**Product:** moving coil unit (forcer) for a flat linear motor stage

**Who and why**
- Builders of machine tools and placement machines, who have a magnet track and guides and need a compact drive under the carriage.

**Performance**
- 500 N continuous and 1,500 N short peak thrust, at up to 2 m/s
- Drive: three-phase, 600 V DC bus, 8 A continuous, 36 A peak
- Cogging: 25 N each way at most
- Heat at 500 N and 2 m/s: 180 W at most, taken by the carriage

**Size and mass**
- 240 mm along travel, 145 mm wide and 48 mm high at most, without the flexible lead
- 7 kg at most

**Must fit**
- Track: 16 mm pole pitch, magnets 100 mm wide, about 0.95 T peak in a 0.8 mm gap. The guides can bear 4.5 kN of magnetic pull.
- Carriage: three rows of M5 screws across the travel, 75 mm apart. They reach 8 mm below its face into flat nut bars, 10 x 4 mm, from the machine's fixing kit.
- Mounting face flat within 0.05 mm
- Fixings: safety factor of at least 2
- Machine lead: keyed 8-way connector, 6.35 mm pitch, 600 V, 13 A, in a dry duct close to the unit

**Safety and environment**
- 40 °C workshop, metal dust and coolant mist; the winding stays sealed for life
- Exposed metal earthed; insulation tested to IEC 60034-1
- Over-temperature signal to the drive from every phase

**Business**
- 1,000 a year
- Works cost: 350 euros at most

**Maker**
- A mid-sized motor company with machining, press work, winding, welding, casting and assembly. Local suppliers offer sheet metal, extrusion, plastics moulding, plating, grinding and toolmaking; electrical parts come from catalogues.

---

**What the track and drive demand**

1. **Load cases.** The unit must give 500 N continuously and 1,500 N briefly while the magnets may pull it down with up to 4.5 kN, the guides' limit. At 2 m/s over 16 mm poles, the current runs at 2 / (2 x 0.016) = 62.5 Hz. At 8 A, the drive needs at least 62.5 N/A.

2. **Iron core or ironless coils?** Ironless coils would remove cogging and magnetic pull. But the field above a one-sided track fades over 16/π = 5.1 mm. However thick the winding, 240 mm of length gathers the equivalent of 5.1 x 240 = 1,220 mm² of winding at full field. Twelve slots in iron hold 12 x 7.14 x 23.45 = 2,010 mm², all linked by the teeth. I choose iron and accept the pull.

3. **Don't fill the box.** Scaled up to the whole envelope, this construction would pass 8 kg. The stack is 100 mm wide, like the magnets, and the body is 200 x 130 x 43 mm.

**Smooth thrust from few coils**

4. **Twelve slots over eleven poles.** The tooth pitch is 176/12 = 14.67 mm, so each slot stands 1.33 mm further back in its pole than the last. The twelve slots spread evenly over one pole pitch, and the teeth's pulls largely cancel without skewed sheets. The end teeth rise 1 mm over 7 mm to soften the pull at the core's ends.

5. **Six coils, not twelve.** A coil on every tooth would double the coils and their tails, and put two coils in each slot. A coil on every second tooth fills both its slots alone. This serves the cost target. Two neighbours in series make a phase; the middle pair is reversed.

6. **96 turns of 1.2 mm wire.** With a winding factor of 0.958, thrust is (3/√2) x 2 x 192 x 0.1 m x 0.95 T x 0.958 = 74 N/A. So 500 N takes 6.8 A; about 81 turns would just reach the 8 A limit. Four coils between two leads hold 97 m of wire: 97 x 0.01724 / 1.131 = 1.48 ohm at 20 °C.

7. **Straight teeth.** They are 6.6 mm wide and have no tips, so a finished coil slides on. The track's flux alone gives them 0.95 x 0.69 x 14.67/6.62 = 1.45 T. They saturate at peak thrust, which therefore needs more current than 74 N/A suggests.

**Holding the core without spoiling it**

8. **T-slots for the given bars.** An 11 x 5 mm slot takes the 10 x 4 bar, and a 6 mm mouth passes M5. The lip is 3.5 mm thick: lip and bar take 7.5 mm, the screw reaches 8 mm, and the slot is 8.5 mm deep. Under it, 8.5 mm of yoke remains; even a whole tooth's flux gives only 1.1 T there.

9. **Lip strength.** At 0.15 friction and a factor of 2 against slip, 1,500 N needs 20 kN of clamping, plus 4.5 kN of pull. Over 600 mm of lip that is 41 N/mm. A 2.5 mm lever gives 41 x 2.5 / (3.5²/6) = 50 MPa. The weakest section is the 5 mm web between an outer T-slot and the nut bar's pocket (decision 11): 41 x 5 / (5²/6) + 41/5 = 57 MPa, against roughly 300 MPa yield.

10. **Sheets and welds.** The core is 200 sheets of 0.5 mm electrical steel M400-50A, bought with a weldable insulating coat. Two seams join them, each sunk 0.3 mm below the mounting face so that the carriage bears on flat iron.

11. **End plates.** Threads in the edges of thin sheets would prise them apart. Instead, 182 sheets have a slot in each end for a steel nut bar with three M3 threads; nine plain sheets at each side shut it in. The plates are 7 mm phenolic laminate. Aluminium would add an estimated 14 to 20 W each in eddy currents and break the heat limit. They stop 0.3 mm below the mounting face.

**Keeping 600 V away from iron and coolant**

12. **Slot insulation.** Each coil leg sits in a 0.2 mm aramid paper liner that stands 2.5 mm out past the iron. A 0.5 mm phenolic wedge in two tooth notches carries the leg until the resin sets.

13. **Potting.** Bakelite resin, cast under vacuum, fills the winding. It leaves 2.1 mm over the coils at the nearest flank. Its ledges lie at 32 mm, 2.5 mm below the T-slot floors.

14. **Earth and temperature.** An M3 stud clamps the earth lug to the core. A toothed tag and wire bond the metal gland to the same lug. One thermistor per phase sits on the end turns, behind a 0.4 mm paper barrier.

**Making 1,000 a year**

- Sheets: 200,000 a year justify a progressive die. Its two key punches lift for the plain sheets, so one tool makes both.
- Coils: wound in nested layers on a former and bonded by heat.
- Nut bars: sawn from flat bar, drilled, tapped and blackened.
- Liners and barrier: die-cut; the liners are then creased hot.
- Wedges: cut to length from slit strip.
- End plates: profiled and drilled from one side, from laminate of finished thickness. The cable plate gets a tapped M12 x 1.5 hole and a hole for the earth tag.
- Resin: poured into a tray that comes apart, with the teeth down.
- Label: polyester film.
- Bought: screws, stud, nuts, washers, lug, tag, sleeves, thermistors, gland, cable, tie and plug.

**Order of assembly**

1. Stack the sheets, slide in the nut bars, close with plain sheets, press and weld.
2. Line the coils, slide them over their teeth and push in the wedges.
3. Fit tag and gland to the cable plate. Screw on both plates with teeth and plates on one flat.
4. Feed in the cable and clamp the earth lug.
5. Solder and sleeve the joints, lace the wires, and add barrier and thermistors. Test before the joints are buried.
6. Pot, cure and cool.
7. Grind the back. Resin on one side of the yoke bows it as it cools, so grinding earlier would lose the flatness. Then break the ground edges with an abrasive brush.
8. Fit label, tie and plug; test again.

**Check against the brief**

- Continuous thrust: 500 N at 6.8 A by the sum above; to be tested. A fuller field estimate gives 77 N/A.
- Peak thrust: to be tested. The estimate is 1,680 N at about 32 A.
- Speed and bus: back-voltage at 2 m/s is 2 x 74/3 x √6 = 121 V, well below 600 V. Full thrust at speed is to be tested.
- Heat: copper gives 3 x 6.8² x 0.74 x 1.39 = 143 W at 120 °C. With an estimated 15 W in the iron that is 158 W; to be tested.
- Cogging: to be tested; the estimate is 7 to 14 N.
- Size: met, 216.6 mm over gland and label, 130 mm and 43 mm, within 240, 145 and 48 mm.
- Mass: met, with about 4.0 kg of steel, 1.5 kg of copper and 0.5 kg of other parts: 6 kg of the 7 kg allowed.
- Magnetic pull: to be tested; the estimate is 4 to 4.5 kN, right up to the guides' limit. The pull at peak current must be worked out before release; above 4.5 kN, the stack must be narrower.
- Track and carriage fit: met, with 16 mm poles, a 100 mm stack and three T-slots at 75 mm.
- Fixings: a factor of 2 isn't shown yet. Lips and webs have 300/57 = 5 under an even load, but it peaks at the screws and in the 0.5 mm corners. Those peaks, the bars' threads and the screws' number and torque are to be worked out before release.
- Flatness of 0.05 mm: to be tested on each ground unit.
- Connector: met for 6.35 mm pitch, 8 ways, keying, 600 V and continuous current (8 A of 13 A). A 32 A peak relies on the drive's time limit, which must be set from the contact's short-time rating, then tested.
- Insulation, earthing and sealing: provided for; to be tested.
- 40 °C workshop: not shown; the winding's temperature must be calculated with the carriage's cooling, then tested.
- Over-temperature signal: met, one sensor in each phase.
- Cost: not costed; this must be done against the 350 euros before release. Six coils, one sheet die and catalogue parts serve it.

**Trade-offs and open points**

- The working face keeps its bow, estimated at 0.07 to 0.13 mm, so the gap may reach 0.93 mm in the middle. This stays open: thrust and cogging must be worked out for it, and if they miss, the resin must shrink less.
- Resin thins to a feather edge under the end bevels. Heat cycles strain its bond, so this is open too: if it lifts in tests, the mould must leave the bevels bare.
- The insulated thermistors have only 1.5 mm of resin at the flank.
- The 3.5 mm lips suit the flat bars only; standard T-nuts with a 4 mm neck won't clamp.

**Ground edges that can cut**

Grinding leaves square edges, sharp enough to cut the hands that lift and fit the 6 kg unit. So they are broken by 0.2 mm all round and along the T-slots and weld grooves. The core stands only 0.3 mm above the end plates: a brush reaches its end edges there, a flat file doesn't.

design.py (build123d, millimetres) builds the pieces and their assembly, and ends with product, the parts list, where each made piece names the folder of its shop programs. Its other words: bodies: what moves as one, the first standing still; joins: how the copies of a body hold; flexible: thin and springy; cables: drawn only; order: each copy with the way it comes from, and how far; part_of: the larger machine; in_place: wound, tied or threaded where it sits; yearly: how many are made in a year; spec: the ratings, loads, sizes and flows of such a product.

FILE: design.py
"""Iron-core linear motor forcer: 12 slots over 11 poles, three phases in star, potted."""
from functools import cache
from math import radians, sin

from build123d import *


LENGTH, WIDTH, HEIGHT = 200, 130, 43
FOOT, UPRIGHT = (Align.CENTER, Align.MIN), (Align.CENTER, Align.CENTER, Align.MIN)

# Core: electrical steel M400-50A to EN 10106, 0.5 over the weldable C-5 insulation that the strip comes with
CORE_L, SHEET, SHEETS = 186, 0.5, 200  # the stack is pressed and built to its width, with a sheet more or less
STACK = SHEET * SHEETS
T_PITCH, T_MOUTH, T_WIDTH, T_LIP, T_DEPTH, T_R = 75, 6, 11, 3.5, 8.5, 0.5  # for the machine's flat nut bars: 10 x 4 to EN 10278, tapped M5
WELD_W, WELD_DEPTH, BEAD_R, BEAD_SUNK = 4, 1.2, 1.5, 0.3  # the rib in each groove is TIG-fused across the stack
EDGE_BREAK = 0.2  # brushed after grinding, round the back and along its grooves
POLE_PITCH, POLES, SLOTS, SLOT_DEPTH = 16, 11, 12, 26
TOOTH_PITCH = POLE_PITCH * POLES / SLOTS
BEVEL_L, BEVEL_H = 7, 1  # the end teeth rise from the magnets so that the two ends' pulls cancel
LEAD_IN, NOTCH, WEDGE_Z, WEDGE_T, WEDGE_PLAY = 0.3, 0.5, 1.6, 0.5, 0.1  # the slots' mouths are chamfered, and a wedge in two notches carries each leg of a coil

# Winding: 96 turns on every second tooth give about 77 N/A (560 N at 7.3 A), and 1.5 ohm between two leads
WIRE, COATED, WIRE_PITCH, LAYERS, TURNS = 1.2, 1.33, 1.34, 6, 16  # bare, over enamel and bond coat (IEC 60317 grade 2B), as laid
NEST, RIDE = WIRE_PITCH * sin(radians(60)), 0.35  # a layer lies in the grooves of the last, and rides higher where they cross
COIL_R, PLAY = 1.5, 0.25  # inner corner; play a side in the liner
BEND_R, TAIL_RISE, TAIL_Z = 3, 2, 11.5  # the tails, 27 and 32 long, are joined, sleeved and then tucked down between the coils
JOINT_L, OVERLAP = 6, 5  # each joint is stripped and soldered over 5 wire diameters, and its sleeve reaches on over enamel and FEP
SLEEVE_T, SLEEVE_END, GRIP = 0.3, 1, 0.1  # a closed sleeve is shrunk onto each joint: wall, welded end, and how much closer it draws
FORK_D = 4.8  # room above a sleeve, where tail and wires part
SLEEVE_L = SLEEVE_END + JOINT_L + OVERLAP
LINER, LINER_OUT, LINER_R, LINER_GAP = 0.2, 2.5, 0.6, 1.5  # thickness, overhang past the iron, crease, gap between its flaps
BUILD, COIL_H, COIL_TOP = WIRE_PITCH + (LAYERS - 1) * NEST, (TURNS + 1.5) * WIRE_PITCH, SLOT_DEPTH - LINER
LINED_W, LINER_Z, LINER_L = BUILD + 2 * PLAY, WEDGE_Z + WEDGE_T, STACK + 2 * LINER_OUT
SLOT_W, SLOT_R = LINED_W + 2 * LINER, LINER_R + LINER
WEDGE_W = SLOT_W + 2 * NOTCH - WEDGE_PLAY
WINDOW_W, WINDOW_L = TOOTH_PITCH - BUILD, LINER_L + 2 * COIL_R
TOP_TURN = COIL_TOP - WIRE_PITCH / 2
START = Vector(-TOOTH_PITCH, (WIRE_PITCH - WINDOW_L) / 2 - NEST, TAIL_Z)
FINISH = Vector(TOOTH_PITCH, (WIRE_PITCH - WINDOW_L) / 2 - BUILD, TAIL_Z)
SLOT_X = [(i - (SLOTS - 1) / 2) * TOOTH_PITCH for i in range(SLOTS)]
COIL_X = [x + TOOTH_PITCH / 2 for x in SLOT_X[::2]]
STARTS, FINISHES = ([tail + (x, 0, 0) for x in COIL_X] for tail in (START, FINISH))

# A thermistor on one coil of each phase; a paper barrier parts beads and wires from the winding
BARRIER_L, BARRIER_H, BARRIER_T, BARRIER_Z = 166, 8, 0.4, 2
SENSOR_D, SENSOR_L, SENSOR_Z, RETURN_Z = 2, 10, 7.5, 4
BARRIER_Y = -WINDOW_L / 2 - BUILD
LANE_Y = BARRIER_Y - BARRIER_T - SENSOR_D / 2
SENSORS = [Vector(x, LANE_Y, SENSOR_Z) for x in COIL_X[1::2]]

# End plates, each on three M3 screws; they stay below the ground face, so that the carriage bears on iron only.
PLATE_T, PLATE_H, CORNER_R = (LENGTH - CORE_L) / 2, HEIGHT - 0.3, 0.6
SCREW_PITCH, SCREW_Z, CLEAR_D, CBORE_D, CBORE_DEPTH = 40, 38, 3.4, 6, 4
SCREW_D, SCREW_THREAD, SCREW_L, HEAD_D, HEAD_H, SOCKET_AF = 3, 0.5, 10, 5.5, 3, 2.5
BAR_L, BAR_W, BAR_T, BAR_PLAY = 90, 6, 4, 0.25  # the screws hold in a steel bar that is keyed into each end of the stack
KEY_LIP, KEY_DEPTH, PLAIN = 2.5, 7.5, 9  # its slot, and the plain sheets that close the slot at each side
SCREW_Y = (-SCREW_PITCH, 0, SCREW_PITCH)
GLAND_D, GLAND_PITCH, GLAND_Y, GLAND_Z = 12, 1.5, -54, 10  # M12 x 1.5 to EN 60423
GLAND_AF, GLAND_L, GLAND_THREAD, GLAND_SINK = 15, 16, 6.5, 12.5
LABEL_W, LABEL_H, LABEL_T, LABEL_R, LABEL_Z = 40, 25, 0.1, 2, 13.5

# Earth: a stud through a stacking hole of the core, with a serrated washer on the iron at each end
EARTH_X, EARTH_Z, STUD_L, NUT_AF, NUT_H = 88.5, 28, 108, 5.5, 2.4
LUG_D, LUG_T, LUG_L, BARREL, BARREL_L, WASHER_T = 6, 0.8, 11, 3, 5, 0.4  # DIN 46234 and DIN 6798
SEATS = [Plane((EARTH_X, side * STACK / 2, EARTH_Z), x_dir=(side, 0, 0), z_dir=(0, side, 0)).location for side in (-1, 1)]
LUG = SEATS[0] * Pos(0, 0, WASHER_T)
TAG_D, TAG_BORE, TAG_T, TAG_RISE, TAG_HOLE = 16, 12.2, 0.5, 10, 4  # the gland's earth tag, whose barrel lies in a hole of the plate above it

LEDGE_Z, LEDGE_BREAK, MENISCUS, LAND = 32, 0.8, 1.5, 0.4
SKIN, SKIN_RUN = 2, 4  # the flanks run on over the plates' edges

# Cable: FEP for 600 V, which bears the resin's cure
CABLE_D = 7.5
BRAID_D, CORE_D, PAIR_D, LAY_R = 6.2, 1.8, 1, 1.95  # 4 x 1 mm2 and a screened pair in a common braid
WAYS, WAY_PITCH, RIB = 8, 6.35, 1.2  # a rib under the first way lets the plug in one way up only
PLUG_L, PLUG_H, SILO_D, SILO_L, CAVITY_D, CAVITY_L, CONTACT_D, PIN_D = 14, 8.5, 5.8, 12, 4.8, 7, 3, 2.1
PIN_L, EARTH_PIN_L = 4.5, 6.5  # the earth makes first
PLUG_W = WAYS * WAY_PITCH + 1
WAY_Y = [((WAYS - 1) / 2 - i) * WAY_PITCH for i in range(WAYS)]
PLUG = Location((250.5, 25.5, PLUG_H / 2), (0, 0, 52)) * Pos(0, -WAY_Y[0], 0)
TIE_T, TIE_W = 1, 2.5
TIE = Location((214, -7, CABLE_D / 2 + TIE_T), (0, 0, 38))

# Wiring inside the resin, laced down on the coils' ends with glass tape; each wire is soldered along the tip of a tail
PAIR_R, BOND_R, LINK_Z, LEAD_Z = 1.5, 2, COIL_TOP + 1, COIL_TOP + 3.3
AHEAD, INWARD, BEAD_END = Vector(1.3, 0, 0), Vector(0, 1.3, 0), Vector(SENSOR_L / 2, 0, 0)
MOUTH, CRIMP = Vector(CORE_L / 2, GLAND_Y, GLAND_Z), (LUG * Pos(0, LUG_L, BARREL / 2)).position
BOND = [MOUTH + (PLATE_T - BARREL_L, 0, TAG_RISE), MOUTH + (-1.2, 0, TAG_RISE), (91.8, -53, 15), CRIMP - (0, 0, 2.5), CRIMP]


def from_gland(angle, inward):
    """A core leaves the jacket at its place in the lay, and runs straight to its first bend."""
    return [MOUTH + Vector(x, LAY_R, 0).rotate(Axis.X, angle) for x in (PLATE_T / 2, -inward)]


def down_to(tail, z):
    return [(tail.X, tail.Y, z), tail]


def link(first, last, z):
    return CORE_D, "white", down_to(first, z)[::-1] + down_to(last, z)


LEADS = {  # the plug's way: (diameter, colour, corners); an empty way and the screens part the phases from the thermistors
    0: (CORE_D, "green-yellow", [*from_gland(0, 4.5), CRIMP]),  # earth
    1: (CORE_D, "black", [*from_gland(150, 1.5), (91.5, -58, LEAD_Z), (80, FINISH.Y + INWARD.Y, LEAD_Z), *down_to(FINISHES[1] + INWARD, LEAD_Z)]),  # U
    2: (CORE_D, "black", [*from_gland(90, 4), (88.5, START.Y - INWARD.Y, LEAD_Z), *down_to(STARTS[2] - INWARD, LEAD_Z)]),  # V, fed the other way round
    3: (CORE_D, "black", [*from_gland(290, 6.5), (85.5, -55.5, LINK_Z), *down_to(FINISHES[5] + AHEAD, LINK_Z)]),  # W
    5: (PAIR_D, "grey", [*from_gland(45, 3), CRIMP]),  # the drain of both screens
    6: (PAIR_D, "white", [*from_gland(200, 2), (85, LANE_Y, SENSOR_Z), SENSORS[-1] + BEAD_END]),  # to the first thermistor
    7: (PAIR_D, "white", [*from_gland(232, 2), (85, LANE_Y, RETURN_Z), (-56, LANE_Y, RETURN_Z), (-56, LANE_Y, SENSOR_Z), SENSORS[0] - BEAD_END]),  # to the last
}
LINKS = [
    *[link(FINISHES[i] + AHEAD, STARTS[i + 1] - AHEAD, LINK_Z) for i in (0, 2, 4)],  # the two coils of each phase in series
    link(FINISHES[3] + AHEAD, STARTS[4] - AHEAD, LINK_Z), link(STARTS[0] + INWARD, STARTS[4] + INWARD, LEAD_Z),  # star point: V to W, and U to W
    *[(PAIR_D, "white", [a + BEAD_END, b - BEAD_END]) for a, b in zip(SENSORS, SENSORS[1:])],  # the thermistors in series
    (CORE_D, "green-yellow", BOND),  # 1 mm2 from the gland's tag to the earth lug
]
STAR = Location(STARTS[4], (0, 0, 90))  # the one tail that takes two wires
TAILS = [  # from each tip to the top turn; the inner one climbs over the layers
    [START, (START.X, START.Y, TOP_TURN + TAIL_RISE), (-TAIL_RISE, START.Y, TOP_TURN + TAIL_RISE), (0, START.Y, TOP_TURN), (TAIL_RISE, START.Y, TOP_TURN)],
    [FINISH, (FINISH.X, FINISH.Y, TOP_TURN), (0, FINISH.Y, TOP_TURN)],
]


def laid(d, corners):
    """The middle line of a wire."""
    radius = PAIR_R if d == PAIR_D else BOND_R if corners is BOND else BEND_R
    return Wire((FilletPolyline(*corners, radius=radius) if len(corners) > 2 else Line(*corners)).edges())


def wire(d, corners):
    return sweep((laid(d, corners) ^ 0) * Circle(d / 2), laid(d, corners))


def joints():
    """The tip of each tail that takes one wire, with x toward its wire."""
    ends = [Vector(corners[i]) for _, _, corners in [*LEADS.values(), *LINKS] for i in (0, -1)]
    return [Plane(tip, x_dir=min((end - tip for end in ends), key=abs), z_dir=(0, 0, 1)).location for tip in STARTS + FINISHES if tip != STAR.position]


def on_plate(side):
    """The outer face of the far (1) or near (-1) end plate."""
    return Plane((side * LENGTH / 2, 0, 0), x_dir=(0, side, 0), z_dir=(side, 0, 0))


@cache
def make_lamination():
    with BuildPart() as sheet:
        with BuildSketch(Plane.XZ) as comb:
            with BuildLine():
                Polyline((0, 0), (CORE_L / 2 - BEVEL_L, 0), (CORE_L / 2, BEVEL_H), (CORE_L / 2, HEIGHT), (0, HEIGHT))
                mirror(about=Plane.YZ)
            make_face()
            with GridLocations(TOOTH_PITCH, 0, SLOTS, 1):
                RectangleRounded(SLOT_W, 2 * SLOT_DEPTH, SLOT_R, mode=Mode.SUBTRACT)
            chamfer(comb.vertices().group_by(Axis.Y)[0].sort_by(Axis.X)[1:-1], LEAD_IN)
            with Locations((0, WEDGE_Z)), GridLocations(TOOTH_PITCH, 0, SLOTS, 1):
                Rectangle(WEDGE_W + WEDGE_PLAY, WEDGE_T + WEDGE_PLAY, align=FOOT, mode=Mode.SUBTRACT)
            with Locations((0, HEIGHT - T_DEPTH)), GridLocations(T_PITCH, 0, 3, 1):
                RectangleRounded(T_WIDTH, T_DEPTH - T_LIP, T_R, align=FOOT, mode=Mode.SUBTRACT)
                Rectangle(T_MOUTH, T_DEPTH, align=FOOT, mode=Mode.SUBTRACT)
            with Locations((0, HEIGHT)), GridLocations(T_PITCH, 0, 2, 1):
                Rectangle(WELD_W, 2 * WELD_DEPTH, mode=Mode.SUBTRACT)
                with Locations((0, -BEAD_SUNK - BEAD_R)):
                    Circle(BEAD_R)
            chamfer(comb.vertices().group_by(Axis.Y)[-1], EDGE_BREAK)
            with Locations((-EARTH_X, EARTH_Z), (EARTH_X, EARTH_Z)):
                Circle(CLEAR_D / 2, mode=Mode.SUBTRACT)
        extrude(amount=SHEET / 2, both=True)
    return sheet.part


@cache
def make_outer_lamination():
    """The same stamping at each side of the stack, where the ground back's long edge is broken too."""
    blank = make_lamination()
    with BuildPart() as sheet:
        add(blank)
        with BuildSketch(Plane.YZ), Locations((-SHEET / 2, HEIGHT)):
            RegularPolygon(EDGE_BREAK, 4)
        extrude(amount=CORE_L, both=True, mode=Mode.SUBTRACT)
    return sheet.part


@cache
def make_keyed_lamination():
    """The same stamping, with a T-slot in each end for a nut bar."""
    blank = make_lamination()
    with BuildPart() as sheet:
        add(blank)
        with BuildSketch(Plane.XZ), Locations([Location((side * CORE_L / 2, SCREW_Z), side * 90) for side in (-1, 1)]):
            Rectangle(CLEAR_D, KEY_DEPTH, align=FOOT)
            with Locations((0, KEY_LIP)):
                RectangleRounded(BAR_W + BAR_PLAY, KEY_DEPTH - KEY_LIP, BAR_PLAY, align=FOOT)
        extrude(amount=SHEET, both=True, mode=Mode.SUBTRACT)
    return sheet.part


@cache
def make_nut_bar():
    with BuildPart() as bar:
        Box(BAR_L, BAR_W, BAR_T, align=(Align.CENTER, Align.CENTER, Align.MAX))
        with Locations([(y, 0) for y in SCREW_Y]):
            Hole(SCREW_D / 2)
    return bar.part


@cache
def make_liner():
    """Folded round a leg of the coil, so that its closed side leads the coil into the slot."""
    with BuildPart() as liner:
        with BuildSketch(Plane.XZ):
            with Locations((0, (LINER_Z + SLOT_DEPTH) / 2)):
                RectangleRounded(SLOT_W, SLOT_DEPTH - LINER_Z, SLOT_R)
                RectangleRounded(LINED_W, SLOT_DEPTH - LINER_Z - 2 * LINER, LINER_R, mode=Mode.SUBTRACT)
            Rectangle(LINER_GAP, SLOT_DEPTH, mode=Mode.SUBTRACT)
        extrude(amount=LINER_L / 2, both=True)
    return liner.part


@cache
def make_wedge():
    with BuildPart() as wedge:
        Box(WEDGE_W, LINER_L, WEDGE_T, align=UPRIGHT)
    return wedge.part


def winding():
    """Each turn: bend radius, step out from the layer below, extra length at the crossing end, and rise."""
    for layer in range(LAYERS):
        radius, rise = COIL_R + WIRE_PITCH / 2 + layer * NEST, WIRE_PITCH if layer % 2 else -WIRE_PITCH
        yield radius, NEST if layer else WIRE_PITCH - NEST, layer * RIDE, 1.5 * rise  # the half pitch finds the grooves
        yield from [(radius, 0, layer * RIDE, rise)] * (TURNS - 1)


@cache
def make_coil():
    """One wire, wound down and up in layers; the turns cross over at the end that has no tails."""
    cx, cy, z, bends = WINDOW_W / 2 - COIL_R, WINDOW_L / 2 - COIL_R, TOP_TURN, []
    for radius, step_out, ride, rise in winding():
        level, climbing = CenterArc((0, 0), radius, 0, 90), Helix(2 * abs(rise), abs(rise) / 2, radius)
        crossing = climbing if rise > 0 else climbing.mirror(Plane.XY)
        bends += [Location((cx, step_out - cy, z), -90) * level, Pos(cx, cy + ride, z) * crossing,
                  Location((-cx, cy + ride, z + rise / 2), 90) * crossing, Location((-cx, -cy, z + rise), 180) * level]
        z += rise
    bends = [laid(COATED, TAILS[0]), *bends, laid(COATED, TAILS[1][::-1])]
    with BuildPart() as coil:
        with BuildLine():
            add(bends)
            add([Edge.make_line(a @ 1, b @ 0) for a, b in zip(bends, bends[1:])])
        with BuildSketch(Plane(START)):
            Circle(COATED / 2)
        sweep(is_frenet=True)
    return coil.part


@cache
def bundle(wires, wall=0):
    """The outline that a shrunk sleeve takes round a tail and its wires."""
    with BuildSketch() as outline:
        Circle(COATED / 2 + wall)
        with PolarLocations(AHEAD.length, wires, angular_range=90 * wires):
            Circle(CORE_D / 2 + wall)
        make_hull()
    return outline.sketch


@cache
def make_sleeve(wires):
    """As shrunk: tight on the joint, and on the insulation above it."""
    outside, inside = Pos(0, 0, -SLEEVE_END) * bundle(wires, SLEEVE_T), bundle(wires, -GRIP)
    with BuildPart() as sleeve:
        extrude(outside, amount=SLEEVE_L)
        extrude(inside, amount=SLEEVE_L, mode=Mode.SUBTRACT)
    return sleeve.part


def make_barrier():
    with BuildPart() as barrier:
        with BuildSketch(Plane.XZ):
            Rectangle(BARRIER_L, BARRIER_H, align=FOOT)
        extrude(amount=BARRIER_T)
    return barrier.part


@cache
def make_end_plate():
    ear, side, under = WIDTH / 2, WIDTH / 2 - SKIN, LEDGE_Z - SKIN_RUN
    with BuildPart() as plate:
        with BuildSketch() as outline:
            with BuildLine():
                Polyline((0, 0), (side, 0), (side, under))
                TangentArc((side, under), (ear, LEDGE_Z), tangent=(0, 1))
                Polyline((ear, LEDGE_Z), (ear, PLATE_H), (0, PLATE_H))
                mirror(about=Plane.YZ)
            make_face()
            fillet(outline.vertices().group_by(Axis.Y)[-1], CORNER_R)
        extrude(amount=PLATE_T, dir=(0, 0, -1))
        with Locations([(y, SCREW_Z) for y in SCREW_Y]):
            CounterBoreHole(CLEAR_D / 2, CBORE_D / 2, CBORE_DEPTH)
    return plate.part


def make_cable_plate():
    blank = make_end_plate()
    with BuildPart() as plate:
        add(blank)
        with Locations((GLAND_Y, GLAND_Z)):
            CounterSinkHole(GLAND_D / 2, GLAND_SINK / 2, counter_sink_angle=90)
        with Locations((GLAND_Y, GLAND_Z + TAG_RISE)):
            Hole(TAG_HOLE / 2)
    return plate.part


def make_label():
    with BuildPart() as label:
        with BuildSketch():
            RectangleRounded(LABEL_W, LABEL_H, LABEL_R)
        extrude(amount=LABEL_T)
    return label.part


@cache
def make_screw():
    with BuildPart() as screw:
        Cylinder(HEAD_D / 2, HEAD_H, align=UPRIGHT)
        chamfer(screw.edges().sort_by(Axis.Z)[-1], 0.25)
        with BuildSketch(Plane.XY.offset(HEAD_H)):
            RegularPolygon(SOCKET_AF / 2, 6, major_radius=False)
        extrude(amount=-HEAD_H / 2, mode=Mode.SUBTRACT)
        with BuildSketch():
            Circle(SCREW_D / 2)
        extrude(amount=-SCREW_L)
    return screw.part


def make_gland():
    hex_h, cap_z, dome = 3, 5, 1.5
    with BuildPart() as gland:
        with Locations((0, 0, -GLAND_THREAD)):
            Cylinder(GLAND_D / 2, GLAND_THREAD + cap_z, align=UPRIGHT)
        with Locations((0, 0, cap_z)):
            Cylinder(GLAND_AF / 2 - 0.1, GLAND_L - cap_z, align=UPRIGHT)
        fillet(gland.edges().sort_by(Axis.Z)[-1], dome)
        with BuildSketch(Plane.XY, Plane.XY.offset(cap_z)):
            RegularPolygon(GLAND_AF / 2, 6, major_radius=False, rotation=30)
        extrude(amount=hex_h)
        Hole(CABLE_D / 2)
    return gland.part


def make_lug():
    with BuildPart() as lug:
        with BuildSketch():
            Circle(LUG_D / 2)
            Rectangle(BARREL, LUG_L, align=FOOT)
            Circle(CLEAR_D / 2, mode=Mode.SUBTRACT)
        extrude(amount=LUG_T)
        with Locations((0, LUG_L - BARREL_L / 2, 0)):
            Box(BARREL, BARREL_L, BARREL, align=UPRIGHT)
    return lug.part


def make_tag():
    """Its sprung teeth bite into the gland's shoulder, and are drawn flat"""
    with BuildPart() as tag:
        with BuildSketch():
            Circle(TAG_D / 2)
            Rectangle(BARREL, TAG_RISE, align=FOOT)
            Circle(TAG_BORE / 2, mode=Mode.SUBTRACT)
        extrude(amount=TAG_T)
        with Locations((0, TAG_RISE, -BARREL_L)):
            Cylinder(BARREL / 2, BARREL_L + TAG_T, align=UPRIGHT)
    return tag.part


def make_stud():
    with BuildPart() as stud:
        Cylinder(SCREW_D / 2, STUD_L, align=(Align.CENTER, Align.CENTER, Align.MAX))
    return stud.part


def make_nut():
    with BuildPart() as nut:
        with BuildSketch():
            RegularPolygon(NUT_AF / 2, 6, major_radius=False)
            Circle(SCREW_D / 2, mode=Mode.SUBTRACT)
        extrude(amount=NUT_H)
    return nut.part


def make_washer():
    with BuildPart() as washer:
        Cylinder(LUG_D / 2, WASHER_T, align=UPRIGHT)
        Hole(CLEAR_D / 2)
    return washer.part


def make_sensor():
    with BuildPart() as sensor:
        Cylinder(SENSOR_D / 2, SENSOR_L, rotation=(0, 90, 0))
    return sensor.part

def make_plug():
    latch = (2, 3), (11, 3), (11, 0), (13, 0), (13, 3), (24, 2.5), (24, 3.5), (19, 4.8), (19, 4.2), (6, 4.4), (6, 5.6), (2, 5.6)
    with BuildPart() as plug:
        Box(PLUG_L, PLUG_W, PLUG_H, align=(Align.MIN, Align.CENTER, Align.CENTER))
        with BuildSketch(Plane.YZ):
            with GridLocations(WAY_PITCH, 0, WAYS, 1):
                Circle(SILO_D / 2)
            with Locations((WAY_Y[0], -SILO_D / 2)):
                Rectangle(RIB, 2 * RIB)
        extrude(amount=PLUG_L + SILO_L)
        with Locations(Plane.ZY, Plane.YZ.offset(PLUG_L + SILO_L).rotated((90, 0, 0))), GridLocations(0, WAY_PITCH, 1, WAYS):
            CounterBoreHole(CONTACT_D / 2, CAVITY_D / 2, CAVITY_L)
        with BuildSketch():  # a rocking latch at each side: finger pad, bridge and barb
            with Locations((0, PLUG_W / 2)):
                Polygon(*latch, align=None)
            mirror(about=Plane.XZ)
        extrude(amount=PLUG_H / 2 - 1, both=True)
    return plug.part


@cache
def make_contact(pin_l):
    with BuildPart() as contact:
        with BuildSketch(Plane.YZ.offset(CAVITY_L)):
            Circle(CONTACT_D / 2)
        extrude(amount=PLUG_L + SILO_L - 2 * CAVITY_L)
        with BuildSketch(Plane.YZ.offset(PLUG_L + SILO_L - CAVITY_L)):
            Circle(PIN_D / 2)
        extrude(amount=pin_l)
    return contact.part

def make_tie():
    with BuildPart() as tie:
        with BuildSketch(Plane.YZ):
            Circle(CABLE_D / 2 + TIE_T)
            with Locations((-CABLE_D / 2 - TIE_T, 0)):
                Rectangle(3.5, 4.5)
            Circle(CABLE_D / 2, mode=Mode.SUBTRACT)
        extrude(amount=TIE_W / 2, both=True)
    return tie.part


@cache
def wound_core():
    """The room of all that stands in the mould; the resin also soaks in between the turns and fills all play"""
    comb, ride = Face(section(make_lamination(), Plane.XZ).face().outer_wire()), (LAYERS - 1) * RIDE
    fork_z = TAIL_Z + JOINT_L + OVERLAP
    parts = [on_plate(side) * make_end_plate() for side in (-1, 1)]
    parts += [Pos(x + side * (SLOT_W + LEAD_IN) / 2, 0) * Box(LEAD_IN, STACK, LEAD_IN, align=UPRIGHT) for x in SLOT_X for side in (-1, 1)]
    parts += [Pos(0, BARRIER_Y, BARRIER_Z) * Box(BARRIER_L, 2 * BARRIER_T, BARRIER_H, align=UPRIGHT)]
    parts += [Pos(at) * Box(SENSOR_L, SENSOR_D, SENSOR_D) for at in SENSORS]
    parts += [seat * Cylinder(NUT_AF / 2 + 0.5, (STUD_L - STACK) / 2, align=UPRIGHT) for seat in SEATS]
    parts += [SEATS[0] * Box(BARREL, LUG_L + 1, WASHER_T + BARREL, align=(Align.CENTER, Align.MIN, Align.MIN))]
    parts += [wire(d, corners) for d, _, corners in [*LEADS.values(), *LINKS]]
    parts += [place * Pos(0, 0, -SLEEVE_END) * extrude(bundle(wires, SLEEVE_T), SLEEVE_L) for wires, places in ((1, joints()), (2, [STAR])) for place in places]
    with BuildPart() as ring:  # a coil with its liners, wedges and tails
        with BuildSketch(Plane.XY.offset(COIL_TOP)):
            with Locations((0, ride / 2)):
                RectangleRounded(TOOTH_PITCH + LINED_W, WINDOW_L + 2 * BUILD + ride, COIL_R + BUILD)
            RectangleRounded(TOOTH_PITCH - LINED_W, WINDOW_L - 2 * PLAY, COIL_R - PLAY, mode=Mode.SUBTRACT)
        extrude(amount=-COIL_H)
        with BuildSketch(Plane.XZ), Locations((0, WEDGE_Z)), GridLocations(TOOTH_PITCH, 0, 2, 1):
            Rectangle(SLOT_W, SLOT_DEPTH - WEDGE_Z, align=FOOT)
            Rectangle(WEDGE_W + WEDGE_PLAY, WEDGE_T + WEDGE_PLAY, align=FOOT)
        extrude(amount=LINER_L / 2, both=True)
        for tip, rise in ((START, TAIL_RISE), (FINISH, 0)):
            with Locations((tip.X / 2, tip.Y, TOP_TURN - COATED)):
                Box(TOOTH_PITCH + BEND_R, COATED + 3 * PLAY, rise + 1.5 * COATED + PLAY / 2, align=UPRIGHT)
            with Locations((tip.X, tip.Y, fork_z)):
                Cylinder(FORK_D / 2, LINK_Z + 1.2 - fork_z, align=UPRIGHT)
    with BuildPart() as unit:
        extrude(comb, amount=STACK / 2, both=True)
        add(parts)
        with Locations([(x, 0) for x in COIL_X]):
            add(ring.part)
    return unit.part


def make_potting():
    inside = wound_core()
    with BuildPart() as resin:
        Box(LENGTH, WIDTH, LEDGE_Z, align=UPRIGHT)
        with Locations((0, 0, LEDGE_Z)):
            Box(CORE_L, WIDTH, MENISCUS, align=UPRIGHT)
        with BuildPart(mode=Mode.SUBTRACT) as air:  # the ledges, with a meniscus up the core and the plates
            with Locations((0, STACK / 2 + LAND, LEDGE_Z)):
                Box(CORE_L - 2 * LAND, WIDTH, T_DEPTH, align=(Align.CENTER, Align.MIN, Align.MIN))
            fillet(air.edges(), MENISCUS)
            mirror(about=Plane.XZ)
        with BuildSketch(Plane.YZ):  # the ledges' outer edges are broken
            with Locations((-WIDTH / 2, LEDGE_Z), (WIDTH / 2, LEDGE_Z)):
                RegularPolygon(LEDGE_BREAK, 4)
        extrude(amount=CORE_L / 2 - LAND - MENISCUS, both=True, mode=Mode.SUBTRACT)
        add(inside, mode=Mode.SUBTRACT)
    return resin.part


SHEET_PLACES = [Pos(0, (i - (SHEETS - 1) / 2) * SHEET, 0) for i in range(SHEETS)]

if __name__ == "__main__":
    assembly = Compound(children=[
        *[place * make_outer_lamination() for place in (SHEET_PLACES[0], SHEET_PLACES[-1] * Location((0, 0, 0), (0, 0, 180)))],  # Outer lamination
        *[place * make_lamination() for place in SHEET_PLACES[1:PLAIN] + SHEET_PLACES[-PLAIN:-1]],  # Lamination
        *[place * make_keyed_lamination() for place in SHEET_PLACES[PLAIN:-PLAIN]],  # Keyed lamination
        *[on_plate(side) * Pos(0, SCREW_Z, -PLATE_T - KEY_LIP) * make_nut_bar() for side in (-1, 1)],  # Nut bar
        *[Pos(x, 0, 0) * make_liner() for x in SLOT_X],  # Slot liner
        *[Pos(x, 0, 0) * make_coil() for x in COIL_X],  # Coil
        *[Pos(x, 0, WEDGE_Z) * make_wedge() for x in SLOT_X],  # Slot wedge
        *[place * make_sleeve(1) for place in joints()],  # Joint sleeve
        STAR * make_sleeve(2),  # Star sleeve-1
        Pos(0, BARRIER_Y, BARRIER_Z) * make_barrier(),  # Sensor barrier-1
        *[Pos(at) * make_sensor() for at in SENSORS],  # Thermistor
        on_plate(-1) * make_end_plate(),  # End plate-1
        on_plate(1) * make_cable_plate(),  # Cable plate-1
        *[on_plate(side) * Pos(y, SCREW_Z, -CBORE_DEPTH) * make_screw() for side in (-1, 1) for y in SCREW_Y],  # End screw
        SEATS[0] * Pos(0, 0, (STUD_L - STACK) / 2) * make_stud(),  # Earth stud-1
        *[seat * make_washer() for seat in SEATS],  # Earth washer
        LUG * make_lug(),  # Earth lug-1
        LUG * Pos(0, 0, LUG_T) * make_nut(),  # Earth nut-1
        SEATS[1] * Pos(0, 0, WASHER_T) * make_nut(),  # Earth nut-2
        on_plate(1) * Pos(GLAND_Y, GLAND_Z) * make_tag(),  # Earth tag-1
        on_plate(1) * Pos(GLAND_Y, GLAND_Z, TAG_T) * make_gland(),  # Cable gland-1
        Location() * make_potting(),  # Potting-1
        on_plate(-1) * Pos(0, LABEL_Z) * make_label(),  # Label-1
        TIE * make_tie(),  # Cable tie-1
        PLUG * make_plug(),  # Plug housing-1
        PLUG * Pos(0, WAY_Y[0], 0) * make_contact(EARTH_PIN_L),  # Earth contact-1
        *[PLUG * Pos(0, WAY_Y[way], 0) * make_contact(PIN_L) for way in LEADS if way],  # Plug contact
    ])


def copies(name, count):
    return [f"{name}-{i + 1}" for i in range(count)]


def stations(d, corners):
    """(point, heading) at both ends of each straight."""
    return [(edge @ t, edge % t) for edge in laid(d, corners).order_edges().filter_by(GeomType.LINE) for t in (0, 1)]


def cable(d, colour, through):
    return {"d": d, "finish": f"{colour} plastic", "through": [["frame", tuple(Vector(p)), tuple(Vector(h).normalized())] for p, h in through]}


JACKET = [(TIE.position, -TIE.x_axis.direction), ((182, -25, 9), (-9, -4.2, 1)), ((142, -43, 10), (-5, -2, 0)), (MOUTH + (PLATE_T + TAG_T + GLAND_L, 0, 0), (-1, 0, 0))]


def core(way):
    """From a plug contact through the jacket and the gland to its end in the resin."""
    d, colour, corners = LEADS[way]
    crimp, rear = ((PLUG * Pos(x, WAY_Y[way], 0)).position for x in (CAVITY_L, -2))
    lay = Vector(0, corners[0].Y - GLAND_Y, corners[0].Z - GLAND_Z)
    return cable(d, colour, [(crimp, rear - crimp), (rear, TIE.position - rear)] + [(lay + p, h) for p, h in JACKET] + stations(d, corners))


OUTER = ["Outer lamination-1", *copies("Lamination", 2 * PLAIN - 2), "Outer lamination-2"]
STACKED = OUTER[:PLAIN] + copies("Keyed lamination", SHEETS - 2 * PLAIN) + OUTER[PLAIN:]
PLUG_NAME = "plug, 8-way, keyed, leading earth pin, 6.35 mm pitch, 600 V 13 A"
SLEEVES = copies("Joint sleeve", SLOTS - 1)
SLEEVES.insert(STARTS.index(STAR.position), "Star sleeve-1")
POTTED = [STACKED[0], STACKED[-1], "End plate-1", "Cable plate-1", "Sensor barrier-1", *copies("Slot liner", SLOTS), *copies("Slot wedge", SLOTS),
          *SLEEVES, *copies("Coil", len(COIL_X)), *copies("Thermistor", len(SENSORS))]

product = {
    "name": "Iron-core linear motor forcer",
    "yearly": 1000,
    "part_of": "linear motor axis",
    "pieces": {
        **{name: {"folder": name.lower().replace(" ", "_"), "material": "electrical steel M400-50A", "finish": "#adada2 steel"} for name in ("Outer lamination", "Lamination", "Keyed lamination")},  # all from one die
        "Nut bar": {"folder": "nut_bar", "material": "mild steel S235", "finish": "blackened steel"},
        "Slot liner": {"folder": "slot_liner", "material": "card", "finish": "#e6dcc0 plastic", "flexible": True},  # aramid paper
        "Sensor barrier": {"folder": "sensor_barrier", "material": "card", "finish": "#e6dcc0 plastic"},  # self-adhesive aramid paper
        "Slot wedge": {"folder": "slot_wedge", "material": "phenolic laminate", "finish": "#9a9a5c plastic"},
        "Coil": {"folder": "coil", "material": "copper", "finish": "copper"},  # enamelled winding wire, class 180
        "End plate": {"folder": "end_plate", "material": "phenolic laminate", "finish": "#3a3a3a plastic"},
        "Cable plate": {"folder": "cable_plate", "material": "phenolic laminate", "finish": "#3a3a3a plastic"},
        "Potting": {"folder": "potting", "material": "bakelite", "finish": "#2c2c2a plastic"},
        "Label": {"folder": "label", "material": "PET", "finish": "#c4c8cc plastic"},
        "End screw": {"bought": "ISO4762 M3x10"},
        "Earth stud": {"bought": f"ROD M3x{STUD_L}", "finish": "zinc steel"},
        "Earth nut": {"bought": "ISO4032 M3", "finish": "zinc steel"},
        "Earth washer": {"bought": "serrated lock washer DIN 6798-A M3", "material": "spring steel", "finish": "zinc steel"},
        "Earth lug": {"bought": "crimp ring terminal DIN 46234, M3, 1 to 2.5 mm2", "material": "copper", "finish": "tin"},
        "Earth tag": {"bought": "toothed earth tag M12, angled crimp barrel, 1 to 1.5 mm2", "material": "phosphor bronze", "finish": "tin"},
        **{name: {"bought": f"closed-end heat-shrink sleeve, bore {bore}, {SLEEVE_L} long, polyester, 155 C, 4 kV", "material": "PET", "finish": "#e6dcc0 plastic", "flexible": True}
           for name, bore in (("Joint sleeve", "3.5 to 2"), ("Star sleeve", "4.5 to 2.5"))},
        "Thermistor": {"bought": "PTC thermistor 120 C, DIN 44081, insulated bead 2 x 10, 2.5 kV", "finish": "blue plastic"},
        "Cable gland": {"bought": "EMC cable gland M12 x 1.5, nickel-plated brass, for 6.5 to 8 mm", "material": "brass C360", "finish": "nickel",  # earthed by its tag
                        "threads": [{"male": True, "d": GLAND_D, "pitch": GLAND_PITCH, "from": [0, 0, 0], "to": [0, 0, -GLAND_THREAD]}]},
        "Cable tie": {"bought": "cable tie 2.5 x 100", "material": "PA6", "finish": "white plastic"},
        "Plug housing": {"bought": PLUG_NAME, "material": "PA6", "finish": "#efecd8 plastic"},
        **{name: {"bought": PLUG_NAME, "material": "brass C260", "finish": "tin"} for name in ("Earth contact", "Plug contact")},
    },
    "bodies": {"frame": []},
    "joins": [
        *[[a, b, "weld"] for a, b in zip(STACKED, STACKED[1:])],
        *[["Potting-1", name, "overmould"] for name in POTTED],  # cast under vacuum, and bonded to all that it touches
        *[[sleeve, coil, "clamp"] for sleeve, coil in zip(SLEEVES, 2 * copies("Coil", len(COIL_X)))],  # shrunk round tail and wire
        ["Label-1", "End plate-1", "glue"],
    ],
    "cables": [
        *[cable(d, colour, JACKET + [(MOUTH + (end, 0, 0), (-1, 0, 0))])  # the jacket ends behind the gland's seal, and bares the braid for its spring
          for d, colour, end in ((CABLE_D, "#b4b6ae", PLATE_T + GLAND_L / 4), (BRAID_D, "grey", PLATE_T / 2))],
        *[core(way) for way in LEADS],
        *[cable(d, colour, stations(d, corners)) for d, colour, corners in LINKS],
    ],
    "order": [
        *[{"put": [name], "from": [0, 1, 0], "travel": 2} for name in STACKED[:-PLAIN]],
        {"put": copies("Nut bar", 2), "from": [0, 1, 0], "travel": BAR_L + 2},
        *[{"put": [name], "from": [0, 1, 0], "travel": 2} for name in STACKED[-PLAIN:]],
        {"group": "lined coils", "steps": [
            {"put": copies("Coil", len(COIL_X))},
            {"put": copies("Slot liner", SLOTS), "from": [0, 0, 1], "travel": SLOT_DEPTH + 1}]},
        {"put": ["@lined coils"], "from": [0, 0, -1], "travel": LEAD_Z},
        {"put": copies("Slot wedge", SLOTS), "from": [0, 1, 0], "travel": LINER_L + 15},
        {"put": ["End plate-1"], "from": [-1, 0, 0], "travel": 15},  # teeth and plates stand on one flat while the screws are tightened
        {"put": copies("End screw", 6)[:3], "from": [-1, 0, 0], "travel": 20},
        {"group": "cable end", "steps": [
            {"put": ["Cable plate-1"]},
            {"put": ["Earth tag-1"], "from": [1, 0, 0], "travel": 15},  # with its wire crimped on
            {"put": ["Cable gland-1"], "from": [1, 0, 0], "travel": 15}]},
        {"put": ["@cable end"], "from": [1, 0, 0], "travel": 20},
        {"put": copies("End screw", 6)[3:], "from": [1, 0, 0], "travel": 20},
        {"put": ["Earth washer-1"], "from": [0, 0, 1], "travel": 20},
        {"put": ["Earth lug-1"], "from": [0, 0, 1], "travel": 30},
        {"put": ["Earth stud-1"], "from": [0, 1, 0], "travel": STUD_L + 10},
        {"put": ["Earth nut-1"], "from": [0, -1, 0], "travel": 15},
        {"put": ["Earth washer-2"], "from": [0, 1, 0], "travel": 15},
        {"put": ["Earth nut-2"], "from": [0, 1, 0], "travel": 15},
        {"put": SLEEVES, "from": [0, 0, -1], "travel": 25},  # each is pushed home and shrunk with hot air
        {"put": ["Sensor barrier-1"], "from": [0, -1, 0], "travel": 10},
        {"put": copies("Thermistor", len(SENSORS)), "from": [0, -1, 0], "travel": 10},
        {"put": ["Potting-1"], "in_place": "poured"},  # after the wiring is tested; once it has cured and cooled, the core's back is ground flat and its edges are broken
        {"put": ["Label-1"], "from": [-1, 0, 0], "travel": 10},
        {"put": ["Cable tie-1"], "in_place": "tied"},
        {"put": ["Plug housing-1", "Earth contact-1", *copies("Plug contact", len(LEADS) - 1)], "from": [0, 0, 1], "travel": 20},  # each contact is crimped, then latched in from behind
    ],
    # Input at 560 N and 2 m/s from a drive with a 600 V bus; 175 W in the hot copper and 15 W in the iron leave through the carriage.
    # The drive holds the fuses, limits the current and trips on the thermistors.
    "spec": {"size": [None, WIDTH, HEIGHT], "grams": 6000, "volts": 600, "watts": 1310},
}
